Families with an elderly dog want to look in on it while they are at work. A fixed camera loses the dog as soon as it changes rooms. They need a small wheeled rover that patrols the home slowly, keeps clear of furniture and sleeping animals, and sends a live picture over the home's wireless network.

The dog will sniff it, lean a paw on it and shed hair on it. It must notice a light touch ahead and survive the knocks that it misjudges. One lit switch must stop the drive at once.

Each rover is built to order for one household and looked after by the people who built it. Wheels, motors and battery must therefore come out with hand tools. The maker has an assembly bench, desktop printers, a small lathe and mill, and a paint booth. It buys in moulding, casting, sheet metal, powder printing, circuit boards, springs and catalogue parts.

| Need | Target or limit |
|---|---|
| Number a year | 10 |
| Size, to pass under and between furniture | at most 260 long, 175 wide, 100 mm high |
| Mass, to be lifted with one hand | at most 1.5 kg |
| Top speed | 0.2 to 0.35 m/s |
| Turning end for end | between walls 450 mm apart |
| Patrol on one charge | 3 h |
| Charging | within 5 h, from a 19 V, 2 A adapter with a 5.5 x 2.1 mm plug |
| Rug edges | 3 mm |
| Paw on top | 50 N |
| Touch ahead noticed at | at most 4 N |
| Wall met at top speed, squarely or with one corner | no damage |
| Rooms | 10 to 30 °C, dog hair on the floor |

**Design reasoning**

**Turning between two walls**

The 450 mm gap settles the running gear. Car steering on a 150 mm wheelbase with 30 degrees of lock turns at 150 / tan 30 = 260 mm. A half turn in one sweep then needs 520 mm between the two tracks alone. Two separately driven wheels turn the rover about the middle of their axle instead. I put them at the rear and a swivel caster at the front. The farthest point of the rover is then the bumper, 184 mm from the axle's middle, so it sweeps a circle of about 370 mm.

I allow 1.25 kg, or 12.3 N, and place the battery so that about two thirds of it rests on the drive wheels. The caster has a 30 mm wheel and carries about 4.1 N. To climb a 3 mm rug edge it needs 4.1 x 9 / 12 = 3.1 N of push. At a friction of 0.6 the tyres give 0.6 x 8.2 = 4.9 N.

That grip is only 0.08 N m at each 68 mm wheel. A 25 mm gearmotor rated at 0.2 N m running covers it. Its 80 rpm without load gives 0.28 m/s. The motor could pull 3.1 A when stalled, so each bridge is limited to 0.85 A, about 0.7 N m. That much arises only when a wheel is jammed.

Three wheels alone would let a 50 N paw tip the rover. Near the sides of the roof's front half it has 50 x 20 against 12.3 x 40 N mm about the line from caster to wheel, and over the roof's last 35 mm 50 x 16 against 12.3 x 50 N mm about the axle. So each bumper arm reaches down as a glide, and two printed legs stand under the tail. All four end 4.5 mm above the floor, 1.5 mm clear of a 3 mm rug edge. The front glides catch the rover at about 3.5 degrees, and a paw on the roof's front corner then stands between caster, glide and wheel. The tail glides catch it at about 6 degrees. The worst place on the cover is then the roof's rear corner, with 50 x 18 against 12.3 x 82 N mm, and that holds. The front 8 mm of the camera pod doesn't: there a 50 N paw still tips the rover forward while the caster trails.

**Two motors across 175 mm**

Each motor with its encoder reaches 60.5 mm behind its mounting face. With both in line and the gearboxes outside the wheels, I need 62 for the motor and its gap, 3 for a bracket, 1 of air and 25 of tyre on each side. That makes 182 mm, which is too wide. So the gearboxes reach into the rims. Each mounting face stands 8 mm inside its wheel, the encoders end 3 mm apart, and the body is 159 mm wide. It also brings the gearbox's bush almost under the tyre's middle, so the wheel needs no other bearing.

The bracket has to enter the rim too. It is 3 mm 5052 sheet, bent once, with a neck 18 mm wide. The neck's top corners lie 21.0 mm from the axle, inside a barrel of 22.9. Its section is 18 x 3² / 6 = 27 mm³. At 193 MPa and a lever of 18.5 mm it yields at roughly 280 N on one wheel. A 50 N paw right over one wheel, with the rover's own weight, puts at most 54 N there.

A brass coupling takes the 4 mm shaft and drives the printed rim through a 12 mm hexagon. A turned cap screws on the coupling's stud and clamps the rim, so a wheel comes off with one pin driver.

**One plate, everything in a row**

A computer stacked over the strapped battery would reach 74.4 + 6 + 1.5 + 16 = 97.9 mm at its ports. With a 2 mm roof that leaves nothing for a shelf or play under 100. So computer, battery and drive board lie in a row on one chassis plate, and the roof comes to 88 mm.

The plate is 3 mm 5052, cut by laser. A 50 N paw over the battery bends it with at most 1.7 N m, about 8 MPa across the holes there. The thickness also gives the computer's M2.5 standoffs nearly seven turns of thread. A printed nylon plate of the same thickness would bend some forty times as far.

At ten a year a mould for the body would stand idle. Vacuum-formed shells would need their bosses, ribs and sensor seats glued in. I have cover and nose printed in PA12 powder with 2 mm walls, but 1.3 mm on top of the camera pod, then smoothed and painted. Ribs 2.5 mm deep cross under the roof every 42 mm and about double the stiffness of each strip. Heat-set inserts take the screws, so the shells can be opened often.

The camera looks through the nose. Three time-of-flight sensors look ahead and 30 degrees to each side.

**Feeling the wall**

The sensors will miss a thin chair leg, so a bar across the front slides back 4 mm and presses a lever switch at each corner. Hinging the whole nose as a bumper would put the camera and sensors on the moving part, with their cables flexing at each touch.

Two springs return the bar, with 0.45 N each at rest. At 2.4 mm of travel they give 1.2 N together and the levers add 1.0 N. With friction I count on 2.7 N to trip both. The guides have 0.6 mm of play, so one leg can go home alone when a corner is hit.

From the trip point only 1.6 mm is left, which takes under 6 ms at top speed. No motor stops in that time, so the bar must bear its stops. The rover brings ½ x 1.25 x 0.285² = 0.05 J. I estimate 35 N at the bar's springy middle and 90 N at a corner. At a corner the leg's shoulder meets a ring of 12.8 mm², which is 7 MPa. Tongues in two end blocks keep the bar from being pulled out.

**Power and leads**

Two cells would give 26 Wh, or 2.4 h at my budget of 11 W. Three give 11.1 x 3.5 = 39 Wh, or 3.5 h before losses and the early cut-off at 9.9 V. The charger gives 1 A, works only between 0 and 40 °C, and ends after 4.4 h.

The latching button cuts the motor rail at once, while the computer shuts down on its own rail. The computer's socket has seven ways and the motors' have six, so motor voltage can't reach the computer through a swapped plug.

No cable crosses a turning joint. Switch and motor leads pass the plate through slit grommets, and throats from the tail edge let the motor leads in with their plugs on. A printed guard keeps hair off the encoders. There is no fan to clog: air enters through slots under the computer and leaves through vents in the flanks.

**Putting it together and taking it apart**

Clinch nuts go into the plate first. The bumper is built as a group on the caster beam and screwed under the plate, followed by the caster. Then come brackets, motors, couplings, wheels and guard. Battery, computer and drive board follow from above, then the finished nose and the cover. The tail glides come last, under the cover's two rear screws.

For service, four M3 screws from below free the cover, and the tail glides come off with the rear two. The button and charging leads have loops, so they can be unplugged with the cover lifted. Two screws free the battery strap. With wheel, coupling and guard off, a motor drops out of its slotted bracket after two screws.

**Against the brief**

- Number a year: met; nothing needs a mould.
- Size: met, 234 x 159 x 88 mm.
- Mass: met by estimate, 1.25 kg; to be weighed.
- Speed: 0.28 m/s without load at 12 V; met at the upper limit, where a full pack adds 5 %; to be tested on carpet with the pack low.
- Turning: met, about 370 mm.
- Patrol: 3.5 h on paper; to be tested for 3 h.
- Charging: ends by 4.4 h; whether the pack is full by then is to be tested.
- Rug edge: to be tested. The caster needs 3.1 N of 4.9 N, and the drive wheels need a friction of 14 / 31 = 0.45 to follow it over.
- Paw: missed over the front 8 mm of the camera pod, where 50 N tips the rover forward while the caster trails (50 x 30 against 12.3 x 90 N mm about the caster). The front glides stand too near the caster to catch that. A caster farther forward or a shorter pod has to be worked out, and the model has neither. Elsewhere on top the glides catch the rover; they may drag on deep carpet. At the middle, plate and brackets hold; the roof, the pod's thinner top and the gearboxes' bushes are to be tested.
- Touch: missed above, below and beside the bar; on the bar 2.7 N expected, to be tested. On a floor with friction under 0.33 the tyres alone can't trip both switches.
- Wall at top speed: to be tested, above all the bar's middle.
- Rooms: the charger covers 10 to 30 °C; cooling without a fan and the hair guard are to be tested.
- Drive stop: the button cuts the motors' supply at once; the run-out is to be tested.
- Hand-tool service: met.
- Keeping clear of furniture and animals: to be tested ahead. Backing up it's missed, as no range sensor looks aft; the rover needs one there, or must turn round before it drives back.
- Live picture: to be tested in a home with the heat sink on. If the signal is weak, the heat sink must shrink or a USB radio must replace the computer's own, which has no aerial socket.

Nothing looks at the floor, so stairs must be gated. One gate left open could drop the rover on a person or the dog, so before release it needs floor sensors that stop the drives at an edge. That need is missed, and the model doesn't have the sensors. Running ahead, the caster touches the floor 43 mm behind the bar's front, which leaves at most 0.15 s to see an edge and stop. The run-out has to be measured first. Then the sensors' places at both ends, since the rover also backs up, and their sockets on the drive board have to be worked out.

Some weak spots stay open. The bar is slightly narrower than the body, feels nothing at the sides, and misses whatever doesn't cross its own height, 32 to 39 mm above the floor. It needs a taller face, as wide as the body. A glide can catch on a door sill, and a tail glide takes that knock on one screw, whose hold has yet to be worked out. A person standing on the rover would bend the brackets, so each household must be warned. The heat sink may shade the computer's radio, and a sliver about 0.4 mm thick remains inside the cover by each wheel well and must be removed from the model before printing.

design.py (build123d, millimetres) builds the pieces and their assembly, and ends with product, the parts list, where each made piece names the folder of its shop programs. Its other words: bodies: what moves as one, the first standing still; joins: how the copies of a body hold; joints: a tree, each at 0 in the pose drawn; stops: copies that meet at the end of a range; followers: pushed along until they touch; rolls: how it runs on the floor; springs: their two ends; cables: drawn only; order: each copy with the way it comes from, and how far; show: about six seconds of the product at work; along: threaded on before the wire is fixed; in_place: wound, tied or threaded where it sits; yearly: how many are made in a year; spec: the ratings, loads, sizes and flows of such a product; drives: what moves each axis. Part 1 of 3:

FILE: design.py
"""Pet monitoring rover: two driven rear wheels, a front caster, a switched bumper, a camera and three range sensors.

The nose points to -Y, the robot's left side is +X, and the cover's front edge lies at y = 0.
"""
import math

from build123d import *


# ---- Fasteners
M3_CLEAR, M2_5_CLEAR, M2_CLEAR, M1_6_CLEAR = 3.4, 2.9, 2.4, 1.8
M3_SUNK_HEAD, M3_SINK = 6.72, 6.8  # ISO 10642, and its countersink
M3_INSERT, M2_INSERT = 4, 3  # holes for heat-set inserts
INSERT_DEPTH, SHORT_INSERT_DEPTH = 5.6, 4.4
CLINCH_HOLE = 4.2
PLAY, LEAD_IN = 0.25, 0.3  # seam between printed shells; chamfer of bores
DECK_PLAY, LIP_PLAY = 0.4, 0.5  # shells round the chassis plate; the nose's lip under the cover
PEG_D, PEG_L = 2.8, 2.5  # printed pegs, in clearance holes of the chassis plate

# ---- Drive axle and wheels
AXLE_Y, AXLE_Z = 136.5, 34
WHEEL_FACE, TYRE_W = 79, 25
TYRE_R, LUG_H, LUG_PITCHES, SIDEWALL_R = 34, 1.2, 20, 29.4
RIM_R, LIP_R, LIP_T, LIP_DEPTH = 26, 22, 1.5, 4.5
BARREL_R, BARREL_T = 24.5, 1.6  # the seat of the tyre's two beads, between two equal flanges
LUGS = [  # place across the tread, radius, lean, outline
    (0, TYRE_R, 0, [(-3.2, -0.4), (2.4, -1.8), (3.2, 0.4), (-2.4, 1.8)]),
    (4.5, 33.5, 12, [(-3, -1.6), (2.6, -2.7), (4.2, 0.9), (-3.8, 2.8)]),
    (9.6, 32.1, 24, [(-3.5, -1.3), (3.4, -2.9), (3.4, 2.4), (-3.5, 2.4)]),
]
FOAM_RING = [(BARREL_R, 8), (27.5, 8), (29.8, 3), (29.8, -3), (27.5, -8), (BARREL_R, -8)]
SPOKES, SPOKE_ROOT, SPOKE_TIP, SPOKE_T, SPOKE_DROP = 5, 4.2, 3, 3, 1.5
HUB_R, STAR_R, HUB_RECESS_R, HUB_RECESS = 10.4, 13, 8.8, 6
HUB_L, DISH_DEPTH, DISH_T = 12.5, 10.4, 1.2
CAP_D, CAP_H, CAP_EDGE_R = 13.4, 4, 1.2  # the cap is the wheel's nut
CAP_PINS, CAP_PIN_R, CAP_PIN_D, CAP_PIN_DEPTH = 4, 5.1, 1.5, 2  # holes for a pin driver
SLEEVE_D, SLEEVE_L, CAP_BORE_L, CAP_THREAD_L = 9, 2, 5.2, 4.4  # the cap's sleeve centres the rim and stays 0.4 off the hexagon
HEX_AF, HEX_PLAY = 12, 0.3  # the 12 mm wheel hexagon of model cars
HEX_L, SEAT_L, VENT_D = 4.6, 8, 2.5  # coupling: the shaft's end bottoms in the seat, 1 off the bracket
STUD_D, STUD_PITCH, STUD_L, RELIEF_D, RELIEF_L, NIB_L = 7, 0.5, 4.4, 6.2, 1.2, 0.5  # the plain nib starts the cap square
COUPLING_L = HEX_L + STUD_L
SET_SCREW_M, SET_SCREW_PITCH, SET_SCREW_AT = 3, 0.5, HEX_L / 2
HEX_CORNER_R, HEX_CHAMFER = 7, 0.8

# ---- Gearmotors, 25 mm type: they reach into the rims
MOTOR_FACE = 62
GEARBOX_D, GEARBOX_L, CAN_D, CAN_L, ENCODER_L = 25, 23, 24.4, 31, 6.5
BOSS_D, BOSS_H, MOTOR_HOLES = 7, 2.5, 17
SHAFT_D, SHAFT_L, FLAT_L, FLAT_R = 4, 12, 8, 1.5
COUPLING_X = MOTOR_FACE + SHAFT_L - SEAT_L
BRACKET_T, BRACKET_BEND, BRACKET_NECK, BRACKET_R = 3, 4, 18, 14.5
FOOT_X, FOOT_W = (24, 48), 41
FOOT_BOLTS_X, FOOT_BOLTS_Y = (29, 43), (AXLE_Y - 16, AXLE_Y + 16)
GUARD_HALF, GUARD_R, GUARD_T, GUARD_END, GUARD_HEEL = 14.8, 14.8, 1.6, 182.6, 28  # keeps hair and paws off the encoders
GUARD_SCREW, GUARD_EAR_T = (19.5, 163), 2.4

# ---- Chassis plate
DECK, DECK_T = 50, 3
UNDER, BRACKET_RISE = DECK - DECK_T, DECK - AXLE_Z
DECK_HALF, DECK_WAIST, DECK_STEP_Y = 77, 51, 100.5
GROMMET_HOLE, GROMMET_LIP = 8, 1.5  # a switch's plug, 7.4 across corners, passes the bare hole; a slit grommet follows it
GROMMET_THROAT = 5  # lets a motor's lead in from the tail with both its plugs on
SWITCH_GROMMET, MOTOR_GROMMET = (46, -1), (7.5, 175)
TIE_BUNDLE, TIE_W, TIE_T, TIE_HEAD = 2.4, 2.5, 1, (5, 4.7, 3.6)  # the 2.5 mm cable tie
INTAKE_SLOTS, INTAKE_PITCH, INTAKE = 5, 8, (4, 32)  # air for the computer

# ---- Cover
WALL = 2
HALF, SKIRT_Z, ROOF_Z = 79.5, 48, 88
SHOULDER, FLANK_FOOT, KNEE = (58.5, 80.7), (63.2, 60.6), (75.7, 55.5)
SECTION = [(0, ROOF_Z), (30.3, ROOF_Z), SHOULDER, FLANK_FOOT, (67.8, 58.2), KNEE, (HALF, SKIRT_Z)]
SHOULDER_R, KNEE_R = 3, 4
FLANK_END, TAIL_Y, TAIL_R = 170, 103.5, 84
ARCH_R, ARCH_HEEL = 38, 55
VENT, VENTS_Y, VENTS_Z = (5.2, 2.3), (4.5, 14.5, 22.5, 32.5), (62.8, 71, 79.2)
WINDOW_Y, WINDOW_Z = 32, 67.8
BUTTON_Y, BUTTON_Z, BUTTON_HOLE, BUTTON_FLATS = 89, 69.8, 16.3, 15  # for an M16 x 1 panel button with two flats
BUTTON_SEAT, BUTTON_SEAT_R = 7, 11  # the nut sits so deep that a 25 mm socket clears the roof
JACK_Z, JACK_HOLE, JACK_SUNK = 76.5, 8.2, 2  # charging socket, flush with the tail
COVER_SCREWS = [(s * x, y) for x, y in ((67, 48), (28, 174.5)) for s in (1, -1)]
BOSS_R = 4.2
RIB_T, RIB_H, RIBS_X, RIBS_Y = 2, 2.5, (-22, 0, 22), (8, 50, 92, 134)  # under the roof

# ---- Nose: cones about one upright axis
NOSE_Y, NOSE_RIM_Z, NOSE_LAP, NOSE_LIP, CREASE_R = 54.5, 48.4, 1.9, 1.5, 1.5
POD_FRONT, POD_TOP, POD_ROOF = -34, 85.75, 1.3
POD_FLANK = [(18.3, POD_FRONT), (22.2, -24.4), (29, -17.6)]
POD_CORNER_R, POD_STEP_R, POD_BLEND = 3.5, 1.6, 1
LENS_Z, LENS_HOLE = 69.5, 7.8
FRONT_WINDOW, FRONT_WINDOW_Z = (6, 3), 62.3
PAD_AT, PAD_TURN, PAD, PAD_DEPTH = (45.7, -13.3, 69), 30, (25, 13), 6
PAD_WINDOW, PAD_BLEND, PAD_EDGE_R = (5, 2.8), 0.6, 0.4
NOSE_SCREWS = [(s * x, y) for x, y in ((37, -22.2), (63, -3)) for s in (1, -1)]
NOSE_BOSS_R = 4
RANGE_HOLES, RANGE_EYE, RANGE_T, RANGE_SEAT_Y = 20, 2.5, 1, -29.3  # the VL53L0X board
CHEEK_SEAT, CHEEK_NUT = 4.3, (5, 2)  # from this seat the sensor's 25 degree cones clear the window
CHEEK_DEPTH = CHEEK_SEAT + RANGE_T + CHEEK_NUT[1]
CAMERA_HOLES, CAMERA_SEAT_Y, CAMERA_T = (21, 12.5), -26.2, 1  # the 25 x 24 camera board
CAMERA_PEG = (2, 2.5)  # in its upper holes, where no tool has room under the roof

# ---- Bumper
BAR_D, BAR_Z, BAR_X = 6.5, 35.5, 73.6
BAR_BOW_R, BAR_CORNER_R, BAR_CORNER_Y = 185, 13, -19.5
STRIKER_X, STRIKER_Y, STRIKER_H = (66.6, 70), -25.6, 3.6  # a flat inside each corner, square to the travel, pushes the lever's tip
TRAVEL, GUIDE_PLAY, GUIDE_WALL = 4, 0.6, 1.2  # the play lets one leg go home alone
LEG_END, STEM_D, STEM_END, SPRING_SEAT = -11, 4.5, -4.5, 6
SPIGOT_D, SPIGOT_L = 3.3, 2.5  # centres the spring on the stem
TONGUE_END, TONGUE_L, TONGUE_W, TONGUE_TIP = -13.5, 3, 2.6, 1.8
SPRING_D, SPRING_WIRE, SPRING_COILS, SPRING_FREE = 4.2, 0.25, 8, 17  # 0.45 N at rest, 0.7 N at the stop
SPRING_L = SPRING_SEAT - STEM_END
ARM_FRONT, ARM_BACK, ARM_INNER, POST_BACK, POST_R = -18.3, -8.1, 70, 8, 5
ARM_H = 11
ARM_LOW, ARM_TOP = BAR_Z - ARM_H / 2, BAR_Z + ARM_H / 2
BLOCK_L, BLOCK_BOLT = 7, (4.3, 3.9)  # outward and up from the leg: a 5 mm nut driver passes the bar
BLOCK_SCREW, BLOCK_PILOT, BLOCK_PILOT_L = (1.6, 12), 1.3, 6
FLANGE_X, FLANGE_T, FLANGE_R = 51, 3, 2.5
PLATE_T, PLATE_BOLT_Y, PLATE_BOLT_Z, SOCKET_ROOM = 3.2, -15.8, 8.8, 6.3
PLATE_H = 22.8
ARM_FOOT = [(54, POST_R), (DECK_HALF, POST_R), (DECK_HALF, POST_BACK), (65, 20), (54, 20)]
ARM_SCREWS = [(58.5, 15.5), (68, 9.5)]
SWITCH_X, SWITCH, SWITCH_HOLES, SWITCH_HOLE_Y = 59, (19.8, 10.2, 6.4), 9.5, 7.3  # the 20 x 10 subminiature case
SWITCH_Z, SWITCH_PLAY = 34.9, 0.4
SWITCH_SCREW, SWITCH_SLOT = 12, (-0.3, 1)  # the slots set the trip point, at 2.4 of the bar's travel
M2_NUT, M2_HEAD = (4, 1.6), (4, 1.4)
SWITCH_PAD_Z = SWITCH_Z + SWITCH[2] / 2 + M2_NUT[1] - SWITCH_SCREW
LEVER_HINGE, LEVER_RISE, LEVER_L, LEVER_ANGLE, LEVER_W, LEVER_SWING = (-6.6, 0.5), 2.5, 16, 17, 3.8, 17
PLUNGER_X = -1.7

# ---- Caster
CASTER_Y, CASTER_TOP, CASTER_TURN = -13, 43, 32
CASTER_R, CASTER_W, TRAIL = 15, 6, 9
CASTER_PLATE, CASTER_HOLES, CASTER_PLATE_T = (38, 30), (30, 22), 1
BEAM_W, BEAM_END_H, BEAM_PEGS = 12, 6, 28
RACE_R, FORK_TOP, FORK_T, FORK_GAP, FORK_EYE = 11.5, 36.3, 1.6, 11, 3.5
CASTER_BOLTS = [(i * CASTER_HOLES[0] / 2, CASTER_Y + k * CASTER_HOLES[1] / 2) for i in (1, -1) for k in (1, -1)]

# ---- Glides: they catch the rover when a paw tips it
GLIDE_Z = 4.5  # clears a 3 mm rug edge
FRONT_GLIDE = [(-11, 8), (-8.5, GLIDE_Z), (0, GLIDE_Z)]  # toe and sole of the leg under each bumper arm
TAIL_GLIDE_R, TAIL_GLIDE_T, TAIL_GLIDE_BORE = (6, 9), 4, 7  # radii at top and foot; a cover screw's head sits deep in the bore

# ---- Battery, computer and drive board
CELL_D, PACK_L, PACK_Y = 18.4, 68, 86.3
CRADLE_FLOOR, CRADLE_WALL, CRADLE_H, CRADLE_PEGS = 1.6, 1.5, 13, 26
PACK_Z, PACK_LEAD_Z = DECK + CRADLE_FLOOR, 84.6
STRAP_T, STRAP_W, STRAP_BEND, STRAP_LEG, STRAP_SCREW, STRAP_END = 1, 16, 1.5, 36.5, 44, 48.5
FOAM, FOAM_T, FOAM_SQUEEZED = (50, 14), 5, 3.4
STRAP_H, STRAP_CORNER = CELL_D + FOAM_SQUEEZED, 3
COMB, COMB_TOOTH, COMB_Y, LEAD_Z = (49.8, 54.2, 59), (1.2, 6, 9), 63, DECK + 6
COMPUTER, COMPUTER_Y, COMPUTER_STANDOFF = (85, 56, 1.5), 28.5, 6
STANDOFF_M, STANDOFF_PITCH, STANDOFF_STUD, STANDOFF_DEPTH = 2.5, 0.45, 4, 4.5
COMPUTER_HOLES = [(x, y) for x in (-39, 19) for y in (-24.5, 24.5)]  # the Raspberry Pi's 58 x 49
COMPUTER_POSTS = [(x, y + COMPUTER_Y) for x, y in COMPUTER_HOLES]
PROCESSOR_AT, PROCESSOR = (-13.25, 4.5), (15, 15, 2.4)
HEAT_SINK = (30, 15, 2.5, 1.1, 9)  # side, height, base, fin, number of fins
COMPUTER_Z = DECK + COMPUTER_STANDOFF
BOARD, BOARD_Y, BOARD_STANDOFF, BOARD_CORNER = (94, 52, 1.6), 142.5, 8, 3
BOARD_Z = DECK + BRACKET_T + BOARD_STANDOFF
BOARD_TOP, BOARD_HOLE = BOARD_Z + BOARD[2], 3.2
BOARD_HOLES = [(s * FOOT_BOLTS_X[1], y - BOARD_Y) for s in (1, -1) for y in FOOT_BOLTS_Y]
SERIES = {"PH": (2, 3.9, 4.5, 8.5), "XH": (2.5, 4.9, 5.75, 10), "VH": (3.96, 3.9, 8.5, 16.5)}  # JST: pitch, ends, depth, mated height
SOCKETS = {  # series, ways, middle of the pin row on the board, turn
    "battery": ("VH", 3, (3.6, -20), 0), "charger": ("XH", 2, (0, 21), 0), "button": ("PH", 4, (43, -1), 90),
    "left motor": ("XH", 6, (15, 19.5), 0), "right motor": ("XH", 6, (-15, 19.5), 0),
    "computer": ("XH", 7, (-13.75, -21.5), 0),  # one way stays empty: its plug is too long for a motor's socket
    "left switch": ("PH", 2, (43, -12.5), 90), "right switch": ("PH", 2, (-43, -12.5), 90),
    "left range": ("PH", 5, (31, -22), 0), "front range": ("PH", 5, (17, -22), 0), "right range": ("PH", 5, (-31, -22), 0),
}
CONTROLLER_AT = (16.5, -4.5)

UP = (Align.CENTER, Align.CENTER, Align.MIN)
DOWN = (Align.CENTER, Align.CENTER, Align.MAX)
SIDES = (1, -1)


# ---------------------------------------------------------------- Shared outlines and places
def inset(line, t, foot):
    """An outline that runs from the middle outward and down, moved inward by t and ended at the height foot."""
    ways = [(Vector(b) - Vector(a)).normalized() for a, b in zip(line, line[1:])]
    inward = [Vector(w.Y, -w.X) for w in ways]
    corners = [Vector(p) + (m + n) * (t / (1 + m.dot(n))) for p, m, n in zip(line[1:], inward, inward[1:])]
    end = corners[-1] + ways[-1] * ((foot - corners[-1].Y) / ways[-1].Y)
    return [(0, line[0][1] - t), *((p.X, p.Y) for p in corners), (end.X, foot)]


def both_halves(line):
    """A half outline that starts on the centre line, with its mirror image."""
    return [*line[:0:-1], *((-x, z) for x, z in line[1:])]


def slab(x, y, z, mode=Mode.ADD):
    """A box between two values on each axis."""
    with Locations((min(x), min(y), min(z))):
        Box(abs(x[1] - x[0]), abs(y[1] - y[0]), abs(z[1] - z[0]), align=Align.MIN, mode=mode)


def insert_hole(d, depth, align):
    """A hole with a lead-in at its mouth, which lies at z = 0."""
    Cylinder(d / 2, depth, align=align, mode=Mode.SUBTRACT)
    Cone(*(d / 2 + LEAD_IN, d / 2)[::1 if align == UP else -1], LEAD_IN, align=align, mode=Mode.SUBTRACT)


def peg(align, d=PEG_D, length=PEG_L):
    """A locating peg with a tapered tip, which stands on z = 0."""
    Cylinder(d / 2, length - 1, align=align)
    with Locations((0, 0, length - 1 if align == UP else 1 - length)):
        Cone(*(d / 2, d / 2 - LEAD_IN)[::1 if align == UP else -1], 1, align=align)


def near(items, *points):
    """The edge or vertex nearest to each point."""
    return [min(items, key=lambda item: (item.center() - Vector(p)).length) for p in points]


def facing(origin, z_dir, x_dir=None):
    return Location(Plane(origin, x_dir=x_dir, z_dir=z_dir))


def flank(side, y, z):
    """The plane of the cover's flank at a point on it, z outward and y up the slope."""
    run, rise = FLANK_FOOT[0] - SHOULDER[0], SHOULDER[1] - FLANK_FOOT[1]
    x = SHOULDER[0] + (SHOULDER[1] - z) * run / rise
    return Plane((side * x, y, z), x_dir=(0, side, 0), z_dir=(side * rise, 0, run))


def cheek(side):
    """The face of a range sensor's pad, z outward and y up."""
    c, s = math.cos(math.radians(PAD_TURN)), math.sin(math.radians(PAD_TURN))
    return Plane((side * PAD_AT[0], *PAD_AT[1:]), x_dir=(c, side * s, 0), z_dir=(side * s, -c, 0))


def ahead(x, y, z):
    """A plane that looks forward, with its y up."""
    return Plane((x, y, z), x_dir=(1, 0, 0), z_dir=(0, -1, 0))


def axle(side, x):
    """A place on the drive axle, z outward and x aft."""
    return facing((side * x, AXLE_Y, AXLE_Z), (side, 0, 0), (0, 1, 0))


def handed(side, x, y=0, z=BAR_Z):
    """A place on one side of the bumper; on the right it is turned over."""
    return Location((side * x, y, z), (0, 90 - 90 * side, 0))


NOSE_PROFILE = [(0, POD_TOP), *((math.hypot(x, NOSE_Y), z) for x, z in inset(SECTION, WALL + PLAY, NOSE_RIM_Z)[1:])]
DECK_FRONT_R = round(NOSE_PROFILE[-1][0] - NOSE_LAP, 1)
JACK = Plane((0, TAIL_Y + TAIL_R, JACK_Z), x_dir=(1, 0, 0), z_dir=(0, 1, 0))
BUTTON = flank(1, BUTTON_Y, BUTTON_Z)
FRONT_RANGE = ahead(0, RANGE_SEAT_Y, FRONT_WINDOW_Z - RANGE_EYE)
CAMERA = ahead(0, CAMERA_SEAT_Y, LENS_Z)
RANGE_BOLTS = [(s * RANGE_HOLES / 2, 0) for s in SIDES]
CAMERA_BOLTS, CAMERA_PEGS = ([(s * CAMERA_HOLES[0] / 2, v) for s in SIDES] for v in (0, CAMERA_HOLES[1]))
SENSOR_SEATS = ((FRONT_RANGE, RANGE_BOLTS, 3.7), (CAMERA, CAMERA_BOLTS, 5))  # face, inserts, depth of their holes
BEAM_END = (FLANGE_X - PLATE_T, PLATE_BOLT_Y - CASTER_Y, BAR_Z + PLATE_BOLT_Z - UNDER)
SWITCH_BOLTS = [(SWITCH_X + k * SWITCH_HOLES / 2, ARM_FRONT + SWITCH_HOLE_Y) for k in SIDES]
GUARD_SCREWS = [(s * GUARD_SCREW[0], GUARD_SCREW[1]) for s in SIDES]
STRAP_SCREWS = [(s * STRAP_SCREW, PACK_Y) for s in SIDES]


# ---------------------------------------------------------------- Body
def deck_outline(grow=0.0):
    with BuildSketch() as outline:
        with Locations((0, NOSE_Y)):
            Circle(DECK_FRONT_R + grow)
        with Locations((0, NOSE_Y)):
            Rectangle(2 * HALF + 40, 200, align=(Align.CENTER, Align.MIN), mode=Mode.SUBTRACT)
        with Locations((0, NOSE_Y)):
            Rectangle(2 * HALF, TAIL_Y - NOSE_Y, align=(Align.CENTER, Align.MIN))
        with Locations((0, TAIL_Y)):
            Circle(TAIL_R - WALL - PLAY + grow)
        Rectangle(2 * (DECK_HALF + grow), 500, mode=Mode.INTERSECT)
        with Locations(*[(s * (DECK_WAIST + grow + 25), DECK_STEP_Y + grow + 50) for s in SIDES]):
            RectangleRounded(50, 100, 1, mode=Mode.SUBTRACT)  # room for the wheels
        fillet(near(outline.vertices(), *[(s * x, y) for s in SIDES for x, y in ((DECK_HALF, DECK_STEP_Y), (DECK_WAIST, FLANK_END))]), 2)
    return outline.sketch


DECK_SCREWS = [*COVER_SCREWS, *NOSE_SCREWS, *[(s * x, y) for s in SIDES for x, y in ARM_SCREWS],
               *[(s * x, y) for s in SIDES for x in FOOT_BOLTS_X for y in FOOT_BOLTS_Y]]
DECK_PEGS = [(s * x, y) for x, y in ((BEAM_PEGS, CASTER_Y), (CRADLE_PEGS, PACK_Y)) for s in SIDES]
CLINCH_NUTS = [*STRAP_SCREWS, *CASTER_BOLTS, *GUARD_SCREWS]
GROMMETS = [(s * x, y) for x, y in (SWITCH_GROMMET, MOTOR_GROMMET) for s in SIDES]


def make_chassis_plate():
    outline = deck_outline()
    with BuildPart() as plate:
        with BuildSketch() as flat:
            add(outline)
            with Locations(*DECK_SCREWS, *DECK_PEGS):
                Circle(M3_CLEAR / 2, mode=Mode.SUBTRACT)
            with Locations(*COMPUTER_POSTS):
                Circle(STANDOFF_M / 2, mode=Mode.SUBTRACT)  # tapped
            with Locations(*CLINCH_NUTS):
                Circle(CLINCH_HOLE / 2, mode=Mode.SUBTRACT)
            with Locations(*GROMMETS):
                Circle(GROMMET_HOLE / 2, mode=Mode.SUBTRACT)
            with Locations(*GROMMETS[2:]):
                Rectangle(GROMMET_THROAT, 20, align=(Align.CENTER, Align.MIN), mode=Mode.SUBTRACT)
            throats = [(x + s * GROMMET_THROAT / 2, y + along) for x, y in GROMMETS[2:] for s in SIDES for along in (3, 10)]
            fillet(near(flat.vertices(), *throats), 1)
            with Locations((0, COMPUTER_Y)), GridLocations(INTAKE_PITCH, 0, INTAKE_SLOTS, 1):
                SlotOverall(INTAKE[1], INTAKE[0], rotation=90, mode=Mode.SUBTRACT)
        extrude(amount=DECK_T)
    return plate.part


def cover_body(t):
    """The cover as a solid, t inside its skin."""
    with BuildPart() as body:
        with BuildSketch(Plane.XZ.offset(t)) as section:
            Polygon(*both_halves(inset(SECTION, t, SKIRT_Z - t)), align=None)
            if not t:
                for (x, z), radius in ((SHOULDER, SHOULDER_R), (KNEE, KNEE_R)):
                    fillet(near(section.vertices(), (x, z), (-x, z)), radius)
        extrude(amount=-(TAIL_Y + TAIL_R + 5))
        with BuildSketch():
            with Locations((0, TAIL_Y)):
                Circle(TAIL_R - t)
            with Locations((0, FLANK_END - t)):
                Rectangle(200, 200, align=(Align.CENTER, Align.MAX))
            with Locations(*[(s * (FLANK_FOOT[0] - t + 20), AXLE_Y + 50) for s in SIDES]):
                Rectangle(40, 100, mode=Mode.SUBTRACT)  # the skirt ends at the wheel
        extrude(amount=ROOF_Z + 1, mode=Mode.INTERSECT)
    return body.part


def make_cover():
    skin, hollow, deck_room = cover_body(0), cover_body(WALL), deck_outline(DECK_PLAY)
    with BuildPart() as room:
        add(hollow)
        with BuildSketch(Plane.XY.offset(ROOF_Z - WALL - RIB_H)):  # ribs that keep the roof flat
            with Locations(*[(0, y) for y in RIBS_Y]):
                Rectangle(2 * SHOULDER[0], RIB_T)
            with Locations(*[(x, RIBS_Y[0]) for x in RIBS_X]):
                Rectangle(RIB_T, RIBS_Y[-1] - RIBS_Y[0], align=(Align.CENTER, Align.MIN))
            with Locations((0, sum(RIBS_Y[-2:]) / 2)):  # the middle rib leaves the last bay to the pack's leads
                Rectangle(2 * RIB_T, RIBS_Y[-1] - RIBS_Y[-2] - RIB_T, mode=Mode.SUBTRACT)
        extrude(amount=RIB_H + 1, mode=Mode.SUBTRACT)
        with Locations(*[axle(s, DECK_WAIST - WALL) for s in SIDES]):
            Cylinder(ARCH_R + WALL, 40, align=UP, mode=Mode.SUBTRACT)  # wheel wells
        with Locations(*[(x, y, DECK) for x, y in COVER_SCREWS[:2]]):
            Cylinder(BOSS_R, 12, align=UP, mode=Mode.SUBTRACT)  # bosses under the ledge
        with BuildSketch(Plane.XY.offset(DECK)):
            with Locations(*[(x, y + 5) for x, y in COVER_SCREWS[2:]]):
                SlotCenterToCenter(10, 2 * BOSS_R, rotation=90)
        extrude(amount=INSERT_DEPTH + WALL, mode=Mode.SUBTRACT)  # bosses on the tail wall
        with Locations(BUTTON):
            Cylinder(BUTTON_SEAT_R, BUTTON_SEAT, align=DOWN, mode=Mode.SUBTRACT)  # seat of the button's nut
    with BuildPart() as cover:
        add(skin)
        add(room.part, mode=Mode.SUBTRACT)
        with BuildSketch():
            add(deck_room)
        extrude(amount=DECK, mode=Mode.SUBTRACT)
        with Locations(*[axle(s, DECK_WAIST) for s in SIDES]):
            Cylinder(ARCH_R, 40, align=UP, mode=Mode.SUBTRACT)
        for s in SIDES:
            slab((s * DECK_WAIST, s * HALF), (AXLE_Y, FLANK_END + 5), (0, ARCH_HEEL), Mode.SUBTRACT)
            slab((s * (DECK_WAIST - WALL - 1), s * HALF), (AXLE_Y - BRACKET_NECK / 2 - 0.5, AXLE_Y + BRACKET_NECK / 2 + 0.5),
                 (0, DECK + BRACKET_T + 0.5), Mode.SUBTRACT)
        with BuildSketch(*[flank(s, y, z) for s in SIDES for y in VENTS_Y for z in VENTS_Z]):
            SlotOverall(*VENT)
        extrude(amount=-2 * WALL, mode=Mode.SUBTRACT)
        with BuildSketch(flank(1, WINDOW_Y, WINDOW_Z)):
            Polygon((-2.9, 0), (-0.8, -2.3), (0.8, -2.3), (2.9, 0), align=None)
        extrude(amount=-2 * WALL, mode=Mode.SUBTRACT)
        with BuildSketch(BUTTON):
            Circle(BUTTON_HOLE / 2)
            Rectangle(BUTTON_FLATS + HEX_PLAY, BUTTON_HOLE + 1, mode=Mode.INTERSECT)  # keeps the button from turning
        extrude(amount=-BUTTON_SEAT, mode=Mode.SUBTRACT)
        with Locations(JACK):
            with Locations((0, 0, -WALL / 2)):
                Cylinder(8, JACK_SUNK + WALL / 2, align=DOWN)  # flat seats for the socket and its nut
            Cylinder(5.5, 2 * JACK_SUNK, mode=Mode.SUBTRACT)
            Cylinder(JACK_HOLE / 2, JACK_SUNK + WALL, align=DOWN, mode=Mode.SUBTRACT)
        with Locations(*[(x, y, DECK) for x, y in COVER_SCREWS]):
            insert_hole(M3_INSERT, INSERT_DEPTH, UP)
    return cover.part


def apron(t):
    """The cones of apron and cheeks as a solid, t inside the skin."""
    profile = inset(NOSE_PROFILE, t, NOSE_RIM_Z - t)
    with BuildPart() as cones:
        with BuildSketch(Plane((0, NOSE_Y, 0), x_dir=(0, 1, 0), z_dir=(1, 0, 0))) as section:
            Polygon((0, NOSE_RIM_Z - t), *profile[::-1], align=None)
            if not t:
                fillet(near(section.vertices(), *profile[2:-1]), CREASE_R)
        revolve(axis=Axis((0, NOSE_Y, 0), (0, 0, 1)))
        split(bisect_by=Plane.XZ.offset(-t), keep=Keep.TOP)
    return cones.part


def pod_plan(t):
    """The camera pod from above, t inside the skin."""
    (front_x, _), (mid_x, mid_y), (back_x, step_y) = POD_FLANK
    corner, middle, step = (front_x - 0.8 * t, POD_FRONT + t), (mid_x - 0.85 * t, mid_y + 0.55 * t), (back_x - t, step_y + 0.9 * t)
    with BuildSketch() as plan:
        with BuildLine():
            ThreePointArc(corner, middle, step)
            Polyline(step, (step[0], t), (0, t))
            Line((0, corner[1]), corner)
            mirror(about=Plane.YZ)
        make_face()
        if not t:
            for (x, y), radius in ((corner, POD_CORNER_R), (step, POD_STEP_R)):
                fillet(near(plan.vertices(), (x, y), (-x, y)), radius)
    return plan.sketch


def range_outline(grow=0.0):
    """A range board, about the middle between its holes."""
    with BuildSketch() as outline:
        SlotCenterToCenter(RANGE_HOLES, 5 + 2 * grow)
        with Locations((0, -0.4)):
            Rectangle(14 + 2 * grow, 10.4 + 2 * grow)
    return outline.sketch


def nose_skin():
    cones, plan = apron(0), pod_plan(0)
    with BuildPart() as skin:
        add(cones)
        with BuildSketch(Plane.XY.offset(DECK)):  # pod
            add(plan)
        extrude(amount=ROOF_Z - DECK + WALL)
        fillet(skin.edges(Select.NEW).filter_by(lambda e: e.center().Y < -0.01), POD_BLEND)
        split(bisect_by=Plane.XY.offset(POD_TOP), keep=Keep.BOTTOM)
        fillet(skin.edges().group_by(Axis.Z)[-1].filter_by(lambda e: e.center().Y < -0.01 and abs(e.center().X) < POD_FLANK[-1][0] + 0.01), POD_BLEND)
        with BuildSketch(*[cheek(s).offset(-PAD_DEPTH) for s in SIDES]):  # sensor pads
            RectangleRounded(*PAD, PAD_BLEND)
        extrude(amount=PAD_DEPTH + WALL)
        fillet(skin.edges(Select.NEW).filter_by(lambda e: e.center().Y < -0.5), PAD_BLEND)
        with BuildSketch(*[cheek(s) for s in SIDES]):
            Rectangle(PAD[0] + 2 * PAD_BLEND, PAD[1] + 2 * PAD_BLEND)
        extrude(amount=WALL, mode=Mode.SUBTRACT)
        fillet([edge for s in SIDES for edge in skin.faces().sort_by_distance(cheek(s).origin)[0].edges()], PAD_EDGE_R)
    return skin.part


def make_nose():
    skin, hollow, pod_room, deck_room = nose_skin(), apron(WALL), pod_plan(WALL), deck_outline(DECK_PLAY)
    board_room = range_outline(HEX_PLAY / 2)
    with BuildPart() as room:
        add(hollow)
        with BuildSketch(Plane.XY.offset(DECK)):
            add(pod_room)
        extrude(amount=POD_TOP - POD_ROOF - DECK)
        with Locations(*[cheek(s) for s in SIDES]):
            Box(*PAD, CHEEK_DEPTH, align=DOWN, mode=Mode.SUBTRACT)  # seats of the range boards
        with Locations(*[(x, y, DECK) for x, y in NOSE_SCREWS]):
            Cylinder(NOSE_BOSS_R, 12, align=UP, mode=Mode.SUBTRACT)
        for seat, bolts, _ in SENSOR_SEATS:
            with Locations(seat), Locations(*bolts):
                Cylinder(M2_INSERT, 8, align=UP, mode=Mode.SUBTRACT)
        with Locations(CAMERA), Locations(*CAMERA_PEGS):
            Cylinder(M2_INSERT, 8, align=UP, mode=Mode.SUBTRACT)
    with BuildPart() as nose:
        add(skin)
        add(room.part, mode=Mode.SUBTRACT)
        with BuildSketch(Plane.XZ):  # the lip that tucks under the cover
            Polygon(*both_halves(inset(SECTION, WALL + LIP_PLAY, DECK)), align=None)
            Polygon(*both_halves(inset(SECTION, WALL + LIP_PLAY + POD_ROOF, DECK - 1)), align=None, mode=Mode.SUBTRACT)
        extrude(amount=-NOSE_LIP)
        with Locations(*[(x, y, DECK) for x, y in NOSE_SCREWS[2:]]):
            Cylinder(NOSE_BOSS_R, SHORT_INSERT_DEPTH, align=UP)  # the rear bosses reach under the cover
        with BuildSketch():
            add(deck_room)
        extrude(amount=DECK, mode=Mode.SUBTRACT)  # the rim laps over the chassis plate
        with Locations(*[cheek(s) for s in SIDES]):
            with Locations(*RANGE_BOLTS):
                Cylinder(M2_5_CLEAR / 2, 2 * CHEEK_DEPTH, mode=Mode.SUBTRACT)
            with Locations((0, RANGE_EYE, 0)):
                Box(*PAD_WINDOW, 2 * PAD_DEPTH, mode=Mode.SUBTRACT)
            with Locations((0, 1, -CHEEK_SEAT)):
                Box(13, 7, 1.5, align=UP, mode=Mode.SUBTRACT)  # room for the sensor chip
        with BuildSketch(*[cheek(s).offset(-CHEEK_SEAT) for s in SIDES]):  # pockets of the range boards
            add(board_room)
            with Locations((0, -1)):
                Rectangle(RANGE_HOLES - CHEEK_NUT[0], PAD[1])  # open below, for the lead
        extrude(amount=CHEEK_SEAT - CHEEK_DEPTH, mode=Mode.SUBTRACT)
        with BuildSketch(*[cheek(s).offset(-CHEEK_DEPTH) for s in SIDES]):  # pockets that keep the nuts from turning
            with Locations(*RANGE_BOLTS):
                RegularPolygon((CHEEK_NUT[0] + HEX_PLAY) / 2, 6, major_radius=False)
        extrude(amount=CHEEK_NUT[1] + PLAY, mode=Mode.SUBTRACT)
        with Locations(ahead(0, POD_FRONT, LENS_Z)):
            Cylinder(LENS_HOLE / 2, 3 * WALL, mode=Mode.SUBTRACT)
        with Locations(ahead(0, POD_FRONT, FRONT_WINDOW_Z)):
            Box(*FRONT_WINDOW, 3 * WALL, mode=Mode.SUBTRACT)
        for seat, bolts, depth in SENSOR_SEATS:
            with Locations(seat), Locations(*bolts):
                insert_hole(M2_INSERT, depth, UP)
        with Locations(CAMERA), Locations(*CAMERA_PEGS):
            peg(DOWN, *CAMERA_PEG)
        with Locations(*[(x, y, DECK) for x, y in NOSE_SCREWS]):
            insert_hole(M3_INSERT, SHORT_INSERT_DEPTH, UP)
    return nose.part


# ---------------------------------------------------------------- Bumper
def make_bumper_bar():
    centre_x = BAR_X - BAR_CORNER_R
    turn = math.asin(centre_x / (BAR_BOW_R - BAR_CORNER_R))
    join = (centre_x + BAR_CORNER_R * math.sin(turn), BAR_CORNER_Y - BAR_CORNER_R * math.cos(turn))
    with BuildPart() as bar:
        with BuildLine() as path:
            Line((-BAR_X, LEG_END), (-BAR_X, BAR_CORNER_Y))
            RadiusArc((-BAR_X, BAR_CORNER_Y), (-join[0], join[1]), -BAR_CORNER_R)
            RadiusArc((-join[0], join[1]), join, -BAR_BOW_R)
            RadiusArc(join, (BAR_X, BAR_CORNER_Y), -BAR_CORNER_R)
            Line((BAR_X, BAR_CORNER_Y), (BAR_X, LEG_END))
        with BuildSketch(ahead(-BAR_X, LEG_END, 0)):
            Circle(BAR_D / 2)
        sweep(path=path.wire())
        with Locations(*[ahead(s * BAR_X, LEG_END, 0) for s in SIDES]):
            Cylinder(STEM_D / 2, STEM_END - LEG_END, align=DOWN)
        chamfer(bar.edges().group_by(Axis.Y)[-1], 0.1)
        with Locations(*[ahead(s * BAR_X, STEM_END, 0) for s in SIDES]):
            Cone(SPIGOT_D / 2 - LEAD_IN, SPIGOT_D / 2, SPIGOT_L, align=DOWN)
        for s in SIDES:  # the strikers' inner halves stand proud of the corners, and their outer halves are sunk in
            slab([s * x for x in STRIKER_X], (STRIKER_Y - BAR_D / 2, STRIKER_Y), (-STRIKER_H / 2, STRIKER_H / 2))
        with BuildSketch():
            with Locations((0, STRIKER_Y)):
                RectangleRounded(2 * STRIKER_X[1], LEG_END - STRIKER_Y, 0.5, align=(Align.CENTER, Align.MIN))
        extrude(amount=BAR_D, both=True, mode=Mode.SUBTRACT)
        for s in SIDES:  # the groove's rear end holds the bar in; the leg's shoulder takes the knocks
            slab((s * (BAR_X + TONGUE_TIP - GUIDE_PLAY / 2), s * HALF), (TONGUE_END - TONGUE_L - TRAVEL - GUIDE_PLAY, TONGUE_END),
                 (-(TONGUE_W + GUIDE_PLAY) / 2, (TONGUE_W + GUIDE_PLAY) / 2), Mode.SUBTRACT)
    return bar.part


def make_left_arm():
    outer, low = FLANGE_X + FLANGE_T, SWITCH_Z - PLATE_H / 2
    guide_r, switch_top, (fore, aft) = (BAR_D + GUIDE_PLAY) / 2, SWITCH_Z + SWITCH[2] / 2, SWITCH_SLOT
    slots = [(x, y + (fore + aft) / 2) for x, y in SWITCH_BOLTS]
    with BuildPart() as arm:
        with BuildSketch(ahead(0, ARM_BACK, 0)) as front:  # switch carrier with its flange
            Polygon((FLANGE_X, low), (outer, low), (outer, ARM_LOW), (HALF, ARM_LOW), (HALF, ARM_TOP),
                    (outer, ARM_TOP), (outer, UNDER), (FLANGE_X, UNDER), align=None)
            fillet(near(front.vertices(), (outer, ARM_LOW), (outer, ARM_TOP)), FLANGE_R)
        extrude(amount=ARM_BACK - ARM_FRONT)
        slab((FLANGE_X, outer + FLANGE_R), (2 * PLATE_BOLT_Y - ARM_FRONT, ARM_BACK), (low, ARM_LOW), Mode.SUBTRACT)
        slab((FLANGE_X, ARM_INNER), (2 * PLATE_BOLT_Y - ARM_FRONT, ARM_BACK + aft), (SWITCH_PAD_Z, SWITCH_Z - SWITCH[2] / 2))  # bed of the switch
        with BuildSketch(Plane.XY.offset(SWITCH_PAD_Z)):  # gusset from the bed to the rail
            Polygon((SWITCH_X + 3, ARM_BACK), (ARM_INNER + 1, ARM_BACK), (ARM_INNER + 1, 1), align=None)
        extrude(amount=switch_top - SWITCH[2] - SWITCH_PAD_Z)
        with BuildSketch(Plane.YZ.offset(ARM_INNER)) as side:  # rail and post
            Polygon((ARM_BACK, ARM_LOW), *FRONT_GLIDE, (POST_BACK, ARM_LOW), (POST_BACK, UNDER), (POST_R, UNDER), (POST_R, ARM_TOP), (ARM_BACK, ARM_TOP), align=None)
            fillet(near(side.vertices(), (POST_R, ARM_TOP)), POST_R)
            fillet(near(side.vertices(), *FRONT_GLIDE), 1.5)
        extrude(amount=HALF - ARM_INNER)
        slab((DECK_HALF + DECK_PLAY, HALF), (0, POST_BACK), (ARM_TOP, SKIRT_Z - PLAY))  # carries the line of the skirt down
        with Locations(ahead(BAR_X, ARM_BACK, BAR_Z)):
            Cylinder(guide_r + GUIDE_WALL, LEG_END + TRAVEL + WALL - ARM_BACK, align=DOWN)  # wall round the guide's end
        with BuildSketch(Plane.XY.offset(UNDER)):
            Polygon(*ARM_FOOT, align=None)
        extrude(amount=-INSERT_DEPTH)
        with Locations(*[(x, y, UNDER) for x, y in ARM_SCREWS]):
            insert_hole(M3_INSERT, INSERT_DEPTH, DOWN)
        slab((BAR_X, HALF), (ARM_FRONT, ARM_FRONT + BLOCK_L), (ARM_LOW, ARM_TOP), Mode.SUBTRACT)  # seat of the end block
        with Locations(ahead(BAR_X, ARM_FRONT, BAR_Z)):
            Cylinder(guide_r, LEG_END + TRAVEL - ARM_FRONT, align=DOWN, mode=Mode.SUBTRACT)
            Cylinder((STEM_D + GUIDE_PLAY) / 2, SPRING_SEAT - ARM_FRONT, align=DOWN, mode=Mode.SUBTRACT)
            Cone(guide_r, guide_r + 0.4, 2, align=DOWN, mode=Mode.SUBTRACT)  # lead-in, and room for the bar's bend
            with Locations(*[(BLOCK_BOLT[0], s * BLOCK_BOLT[1], -BLOCK_L) for s in SIDES]):
                Cylinder(BLOCK_PILOT / 2, BLOCK_PILOT_L, align=DOWN, mode=Mode.SUBTRACT)
        slab((FLANGE_X, SWITCH_X + SWITCH[0] / 2 + PLAY), (ARM_FRONT, ARM_BACK), (switch_top - SWITCH[2], switch_top + SWITCH_PLAY), Mode.SUBTRACT)
        with BuildSketch(Plane.XY.offset(switch_top)):
            with Locations(*slots):
                SlotCenterToCenter(aft - fore, M2_CLEAR, rotation=90)
        extrude(amount=SWITCH_PAD_Z - switch_top, mode=Mode.SUBTRACT)
        for x, y in SWITCH_BOLTS:  # channels that keep the nuts from turning
            half = (M2_NUT[0] + HEX_PLAY) / 2
            slab((x - half, x + half), (y + fore - half / math.cos(math.pi / 6), ARM_BACK), (switch_top, switch_top + M2_NUT[1] + 0.5), Mode.SUBTRACT)
        with Locations(*[facing((outer, PLATE_BOLT_Y, BAR_Z + s * PLATE_BOLT_Z), (1, 0, 0)) for s in SIDES]):
            Cylinder(M2_CLEAR / 2, FLANGE_T, align=DOWN, mode=Mode.SUBTRACT)
            Cylinder(SOCKET_ROOM / 2, 14, align=UP, mode=Mode.SUBTRACT)  # spot faces, with room for the nut driver
    return arm.part


def make_right_arm():
    left = make_left_arm()
    with BuildPart() as arm:
        add(left)
        mirror(about=Plane.YZ, mode=Mode.REPLACE)
    return arm.part


def make_end_block():
    """Closes the bar's guide from the side; its origin lies on the guide's axis."""
    with BuildPart() as block:
        slab((0, HALF - BAR_X), (ARM_FRONT, ARM_FRONT + BLOCK_L), (-ARM_H / 2, ARM_H / 2))
        with Locations(ahead(0, ARM_FRONT, 0)):
            Cylinder((BAR_D + GUIDE_PLAY) / 2, BLOCK_L, align=DOWN, mode=Mode.SUBTRACT)
            with Locations(*[(BLOCK_BOLT[0], s * BLOCK_BOLT[1]) for s in SIDES]):
                Cylinder(M1_6_CLEAR / 2, BLOCK_L, align=DOWN, mode=Mode.SUBTRACT)
        slab((TONGUE_TIP, BAR_D / 2 + 1), (TONGUE_END - TONGUE_L, TONGUE_END), (-TONGUE_W / 2, TONGUE_W / 2))
    return block.part


def make_switch_plate():
    """Its origin lies at the switch's height; with the two slots one plate fits both sides."""
    reach, half = FLANGE_X - (SWITCH_X - SWITCH[0] / 2 - PLAY), SWITCH[2] / 2 + PLAY
    with BuildPart() as plate:
        slab((-PLATE_T, 0), (ARM_FRONT, ARM_BACK), (-PLATE_H / 2, PLATE_H / 2))
        slab((-reach, 0), (ARM_FRONT, ARM_BACK), (-half, half), Mode.SUBTRACT)  # takes the switch's end
        with BuildSketch(Plane.YZ):
            with Locations(*[(PLATE_BOLT_Y, s * PLATE_BOLT_Z) for s in SIDES]):
                SlotCenterToCenter(2 * (BAR_Z - SWITCH_Z), M2_CLEAR, rotation=90)
        extrude(amount=-PLATE_T, mode=Mode.SUBTRACT)
    return plate.part


def make_bumper_spring():
    with BuildPart() as spring:
        Cylinder(SPRING_D / 2, SPRING_L, align=UP)
        Cylinder(SPRING_D / 2 - SPRING_WIRE, SPRING_L, align=UP, mode=Mode.SUBTRACT)
    return spring.part


def make_caster_beam():
    """Levels the chassis over the caster and ties the two bumper arms together; its top lies at z = 0."""
    (reach, y, z), (flats, head) = BEAM_END, M2_HEAD
    with BuildPart() as beam:
        with BuildSketch():
            RectangleRounded(*CASTER_PLATE, 4)
            Rectangle(2 * reach, BEAM_W)
            with GridLocations(*CASTER_HOLES, 2, 2):
                Circle(M3_CLEAR / 2, mode=Mode.SUBTRACT)
            Circle(6, mode=Mode.SUBTRACT)  # over the king pin's head
        extrude(amount=CASTER_TOP - UNDER)
        for s in SIDES:
            slab((s * (CASTER_PLATE[0] / 2 + 2 * PLAY), s * reach), (-BEAM_W / 2, BEAM_W / 2), (-BEAM_END_H, 0))
        for s in SIDES:  # the bolts drop in from above, and their heads can't turn
            seat = Plane((s * (reach - WALL), y, z), x_dir=(0, 0, 1), z_dir=(s, 0, 0))
            with BuildSketch(seat):
                with Locations((-z / 2, 0)):
                    SlotCenterToCenter(-z, M2_CLEAR)
            extrude(amount=WALL, mode=Mode.SUBTRACT)
            with BuildSketch(seat):
                RegularPolygon((flats + HEX_PLAY) / 2, 6, major_radius=False)
                Rectangle(-z, flats + HEX_PLAY, align=(Align.MIN, Align.CENTER))
            extrude(amount=-head - HEX_PLAY, mode=Mode.SUBTRACT)
        with GridLocations(2 * BEAM_PEGS, 0, 2, 1):
            peg(UP)
    return beam.part


def make_switch_case():
    """Its origin is the middle of the face that carries the lever, which looks to -Y."""
    length, height, thick = SWITCH
    with BuildPart() as case:
        slab((-length / 2, length / 2), (0, height), (-thick / 2, thick / 2))
        with Locations(*[(s * SWITCH_HOLES / 2, SWITCH_HOLE_Y) for s in SIDES]):
            Cylinder(2.35 / 2, thick, mode=Mode.SUBTRACT)
        slab((PLUNGER_X - 1.4, PLUNGER_X + 2.1), (0, 2.8), (-1.7, 1.7), Mode.SUBTRACT)
        with Locations(LEVER_HINGE):
            Cylinder(0.65, LEVER_W + 0.2, mode=Mode.SUBTRACT)
        slab((LEVER_HINGE[0] - 0.4, LEVER_HINGE[0] + 0.55), (0, 0.4), (-LEVER_W / 2 - 0.1, LEVER_W / 2 + 0.1), Mode.SUBTRACT)
    return case.part


def make_switch_terminals():
    with BuildPart() as terminals:
        with Locations(*[(x, SWITCH[1] + 1.75) for x in (-8, 0.8, 8)]):
            Box(0.5, 3.5, 2)
    return terminals.part


def make_switch_lever():
    x, y = LEVER_HINGE
    tip = Vector(x, y - LEVER_RISE) + Vector(LEVER_L, 0).rotate(Axis.Z, -LEVER_ANGLE)
    with BuildPart() as lever:
        with BuildSketch():
            with BuildLine():
                FilletPolyline((x, y), (x, y - LEVER_RISE), tip, radius=1.2)
                offset(amount=0.2)
            make_face()
            with Locations(LEVER_HINGE):
                Circle(0.6)
        extrude(amount=LEVER_W / 2, both=True)
    return lever.part

def make_switch_plunger():
    reach = LEVER_RISE - LEVER_HINGE[1] + (PLUNGER_X - LEVER_HINGE[0]) * math.tan(math.radians(LEVER_ANGLE)) - 0.25
    with BuildPart() as plunger:
        with BuildSketch():
            with Locations((PLUNGER_X, (0.9 - reach) / 2)):
                SlotOverall(reach + 0.9, 2.2, rotation=90)
        extrude(amount=1.6, both=True)
    return plunger.part


# ---------------------------------------------------------------- Drive
def bracket_foot():
    """The leg that lies on the deck, up to the bend; x is measured from the gearbox's face."""
    x0, x1 = (x - MOTOR_FACE for x in FOOT_X)
    with BuildSketch() as foot:
        with Locations(((x0 + x1) / 2, 0)):
            RectangleRounded(x1 - x0, FOOT_W, 3)
        with Locations((-BRACKET_BEND, 0)):
            Rectangle(-BRACKET_BEND - x1, BRACKET_NECK, align=(Align.MAX, Align.CENTER))
        fillet(near(foot.vertices(), *[(x1, s * BRACKET_NECK / 2) for s in SIDES]), 1.5)
        with Locations(*[(x - MOTOR_FACE, y - AXLE_Y) for x in FOOT_BOLTS_X for y in FOOT_BOLTS_Y]):
            Circle(M3_CLEAR / 2, mode=Mode.SUBTRACT)
    return foot.sketch


def bracket_flange():
    """The leg that carries the gearbox, up to the bend, about the motor's axis."""
    with BuildSketch() as flange:
        Circle(BRACKET_R)
        with Locations((0, BRACKET_RISE - BRACKET_BEND)):
            Rectangle(2 * BRACKET_R, BRACKET_R, align=(Align.CENTER, Align.MIN), mode=Mode.SUBTRACT)
        Rectangle(BRACKET_NECK, BRACKET_RISE - BRACKET_BEND, align=(Align.CENTER, Align.MIN))
        with Locations((0, -GEARBOX_D / 2)):  # centres the gearbox's boss, and lets the motor drop out for a change
            SlotCenterToCenter(GEARBOX_D, BOSS_D + 0.2, rotation=90, mode=Mode.SUBTRACT)
        fillet(flange.vertices().group_by(Axis.Y)[0], 1)
        with GridLocations(MOTOR_HOLES, 0, 2, 1):
            Circle(M3_CLEAR / 2, mode=Mode.SUBTRACT)
    return flange.sketch


def make_motor_bracket():
    """Its origin is the middle of the gearbox's face."""
    foot, flange, t, r = bracket_foot(), bracket_flange(), BRACKET_T, BRACKET_BEND
    with BuildPart() as bracket:
        with BuildSketch(Plane.XY.offset(BRACKET_RISE)):
            add(foot)
        extrude(amount=t)
        with BuildSketch(Plane.XZ):
            with Locations((-r, BRACKET_RISE - r)):
                Circle(r + t)
                Circle(r, mode=Mode.SUBTRACT)
                Rectangle(r + t, r + t, align=Align.MIN, mode=Mode.INTERSECT)
        extrude(amount=BRACKET_NECK / 2, both=True)
        with BuildSketch(Plane.YZ):
            add(flange)
        extrude(amount=t)
        with Locations(Plane.YZ.offset(t)), GridLocations(MOTOR_HOLES, 0, 2, 1):
            CounterSinkHole(M3_CLEAR / 2, M3_SINK / 2, t, 90)  # no head stands in the way of the wheel
    return bracket.part


def make_encoder_guard():
    """A trough under the chassis plate, round both encoders and their leads."""
    with BuildPart() as guard:
        for t, mode in ((0, Mode.ADD), (GUARD_T, Mode.SUBTRACT)):
            front, back, low = AXLE_Y - GUARD_R + t, GUARD_END - t, AXLE_Z - GUARD_R + t
            with BuildSketch(Plane.YZ) as side:
                Polygon((front, UNDER), (front, low), (AXLE_Y + GUARD_R, low), (back, GUARD_HEEL + t), (back, UNDER), align=None)
                fillet(near(side.vertices(), (front, low)), GUARD_R - t)
                fillet(near(side.vertices(), (AXLE_Y + GUARD_R, low), (back, GUARD_HEEL + t)), 6 - t)
            extrude(amount=GUARD_HALF - t, both=True, mode=mode)
        with BuildSketch(Plane.YZ):
            with Locations((AXLE_Y, UNDER)):
                SlotCenterToCenter(2 * (UNDER - AXLE_Z), CAN_D + 1, rotation=90)  # round the motors' cans
        extrude(amount=GUARD_HALF, both=True, mode=Mode.SUBTRACT)
        with BuildSketch(Plane.XY.offset(UNDER)):  # ears
            with Locations((0, GUARD_SCREW[1])):
                SlotCenterToCenter(2 * GUARD_SCREW[0], 2 * BOSS_R)
                Rectangle(2 * (GUARD_HALF - GUARD_T), 2 * BOSS_R, mode=Mode.SUBTRACT)
            with Locations(*GUARD_SCREWS):
                Circle(M3_CLEAR / 2, mode=Mode.SUBTRACT)
        extrude(amount=-GUARD_EAR_T)
    return guard.part


def make_gearmotor():
    with BuildPart() as motor:
        Cylinder(GEARBOX_D / 2, GEARBOX_L, align=DOWN)
        chamfer(motor.edges().filter_by(GeomType.CIRCLE), 0.3)
        Cylinder(CAN_D / 2, GEARBOX_L + CAN_L, align=DOWN)
        fillet(motor.edges().group_by(Axis.Z)[0], 1)
        Cylinder(BOSS_D / 2, BOSS_H, align=UP)
        chamfer(motor.edges().group_by(Axis.Z)[-1], 0.3)
        Cylinder(SHAFT_D / 2 + 0.02, 16, mode=Mode.SUBTRACT)  # bronze bush
        with GridLocations(MOTOR_HOLES, 0, 2, 1):
            Cylinder(1.5, 4, align=DOWN, mode=Mode.SUBTRACT)
    return motor.part


def make_motor_encoder():
    with BuildPart() as encoder:
        with Locations((0, 0, -GEARBOX_L - CAN_L)):
            Cylinder(11.5, 1.6, align=DOWN)
            with Locations((0, 0, -2.5)):
                Cylinder(6, ENCODER_L - 2.5, align=DOWN)  # 22-pole magnet
            Cylinder(1, 3, align=DOWN)
            with Locations((11, 0, 0)):
                Box(7, 14, 5.5, align=DOWN)  # six-way plug
            with PolarLocations(8, 2, 135, 180):
                Box(1.6, 4, 5.5, align=DOWN)  # Hall sensors
    return encoder.part


def make_motor_shaft():
    with BuildPart() as shaft:
        with Locations((0, 0, SHAFT_L)):
            Cylinder(SHAFT_D / 2 - 0.01, SHAFT_L + 7.9, align=DOWN)
        chamfer(shaft.edges().group_by(Axis.Z)[-1], 0.3)
        slab((FLAT_R, SHAFT_D), (-SHAFT_D, SHAFT_D), (SHAFT_L - FLAT_L, SHAFT_L), Mode.SUBTRACT)
    return shaft.part


def make_coupling():
    """Its origin is the mouth of the shaft's seat."""
    seat, stud, relief, nib = SHAFT_D / 2, STUD_D / 2, RELIEF_D / 2, COUPLING_L - NIB_L
    with BuildPart() as coupling:
        with BuildSketch(Plane.XZ):
            Polygon((seat, LEAD_IN), (seat + LEAD_IN, 0), (HEX_CORNER_R, 0), (HEX_CORNER_R, HEX_L - HEX_CHAMFER), (HEX_CORNER_R - HEX_CHAMFER, HEX_L),
                    (relief, HEX_L), (relief, HEX_L + RELIEF_L), (stud, HEX_L + RELIEF_L), (stud, nib - stud + relief), (relief, nib),
                    (relief, COUPLING_L), (VENT_D / 2, COUPLING_L), (VENT_D / 2, SEAT_L), (seat, SEAT_L), align=None)
        revolve(axis=Axis.Z)
        with BuildSketch():
            RegularPolygon(HEX_AF / 2, 6, major_radius=False)
        extrude(amount=COUPLING_L, mode=Mode.INTERSECT)
        with Locations(facing((0, 0, SET_SCREW_AT), (0, 1, 0))):
            Cylinder(SET_SCREW_M / 2, HEX_AF, align=UP, mode=Mode.SUBTRACT)  # tapped
    return coupling.part


def make_rim():
    """Its origin is the middle of the outer face."""
    inner, back, bore = BARREL_R - BARREL_T, DISH_DEPTH + DISH_T, (SLEEVE_D + PLAY) / 2
    with BuildPart() as rim:
        with BuildSketch(Plane.XZ):
            Polygon((LIP_R, 0), (LIP_R, -LIP_DEPTH), (inner, -LIP_DEPTH - 1), (inner, -DISH_DEPTH), (HUB_R, -DISH_DEPTH), (HUB_R, 0),
                    (HUB_RECESS_R, 0), (HUB_RECESS_R, -HUB_RECESS), (bore + LEAD_IN, -HUB_RECESS), (bore, -HUB_RECESS - LEAD_IN),
                    (bore, -HUB_L), (HUB_R, -HUB_L), (HUB_R, -back), (inner, -back), (inner, -TYRE_W),
                    (RIM_R - 1, -TYRE_W), (RIM_R, 0.6 - TYRE_W), (RIM_R, LIP_T - TYRE_W), (BARREL_R, LIP_T - TYRE_W),
                    (BARREL_R, -LIP_T), (RIM_R, -LIP_T), (RIM_R, 0), align=None)
        revolve(axis=Axis.Z)
        with BuildSketch():
            RegularPolygon(STAR_R, SPOKES)
            Circle(HUB_RECESS_R, mode=Mode.SUBTRACT)
            with PolarLocations(0, SPOKES):
                Polygon((HUB_R, -SPOKE_ROOT / 2), (inner, -SPOKE_TIP / 2), (inner, SPOKE_TIP / 2), (HUB_R, SPOKE_ROOT / 2), align=None)
        extrude(amount=-SPOKE_T)
        with BuildSketch(Plane.XZ):  # the spokes' tips dip under the lip
            Polygon((LIP_R - SPOKE_DROP, 0), (LIP_R, -SPOKE_DROP), (LIP_R, 0), align=None)
        revolve(axis=Axis.Z, mode=Mode.SUBTRACT)
        with BuildSketch(Plane.XY.offset(COUPLING_X + HEX_L - WHEEL_FACE)):
            RegularPolygon((HEX_AF + HEX_PLAY) / 2, 6, major_radius=False, rotation=30)
        extrude(amount=-HEX_L, mode=Mode.SUBTRACT)
        chamfer(rim.faces().filter_by(Plane.XY).sort_by_distance((HUB_R - 1, 0, -HUB_L))[0].inner_wires()[0].edges(), 0.4)
    return rim.part


def make_hub_cap():
    """A closed nut that clamps the rim on the coupling; its origin lies in the face that bears on the rim."""
    with BuildPart() as cap:
        Cylinder(CAP_D / 2, CAP_H, align=UP)
        fillet(cap.edges().group_by(Axis.Z)[-1], CAP_EDGE_R)
        Cylinder(SLEEVE_D / 2, SLEEVE_L, align=DOWN)
        chamfer(cap.edges().group_by(Axis.Z)[0], LEAD_IN)
        with Locations((0, 0, -SLEEVE_L)):
            Cylinder((STUD_D - STUD_PITCH) / 2, CAP_BORE_L, align=UP, mode=Mode.SUBTRACT)
            Cylinder(STUD_D / 2, CAP_THREAD_L, align=UP, mode=Mode.SUBTRACT)  # tapped
        with Locations((0, 0, CAP_H)), PolarLocations(CAP_PIN_R, CAP_PINS):
            Cylinder(CAP_PIN_D / 2, CAP_PIN_DEPTH, align=DOWN, mode=Mode.SUBTRACT)
    return cap.part


def make_tyre():
    """Its origin is the middle of the tread."""
    half, crown = TYRE_W / 2, TYRE_R - LUG_H
    with BuildPart() as lugs:  # one pitch of the tread
        for across, radius, lean, outline in LUGS:
            for s in SIDES if across else (1,):
                out = (math.cos(math.radians(lean)), 0, s * math.sin(math.radians(lean)))
                with BuildSketch(Plane((radius, 0, s * across), x_dir=(0, 1, 0), z_dir=out)):
                    Polygon(*[(s * u, s * v) for u, v in outline], align=None)
                extrude(amount=-2 * LUG_H)
    with BuildPart() as tyre:
        with BuildSketch(Plane.XZ.rotated((0, 0, 180 / LUG_PITCHES))):
            with BuildLine():
                Polyline((SIDEWALL_R, half), (RIM_R, half), (RIM_R, half - LIP_T), (BARREL_R, half - LIP_T), *FOAM_RING,
                         (BARREL_R, LIP_T - half), (RIM_R, LIP_T - half), (RIM_R, -half), (SIDEWALL_R, -half))
                Spline((SIDEWALL_R, -half), (crown, 0), (SIDEWALL_R, half))
            make_face()
        revolve(axis=Axis.Z)
        with PolarLocations(0, LUG_PITCHES):
            add(lugs.part)
    return tyre.part


def make_tyre_foam():
    with BuildPart() as foam:
        with BuildSketch(Plane.XZ):
            Polygon(*FOAM_RING[::-1], align=None)
        revolve(axis=Axis.Z)
    return foam.part


# ---------------------------------------------------------------- Caster
def make_tail_glide():
    """A leg under the tail, held by a cover screw; its top lies at z = 0."""
    length = UNDER - GLIDE_Z
    with BuildPart() as glide:
        Cone(TAIL_GLIDE_R[1], TAIL_GLIDE_R[0], length, align=DOWN)
        fillet(glide.edges().group_by(Axis.Z)[0], 1)
        with Locations((0, 0, -TAIL_GLIDE_T)):
            Cylinder(TAIL_GLIDE_BORE / 2, length, align=DOWN, mode=Mode.SUBTRACT)
        Cylinder(M3_CLEAR / 2, 2 * TAIL_GLIDE_T, mode=Mode.SUBTRACT)
    return glide.part
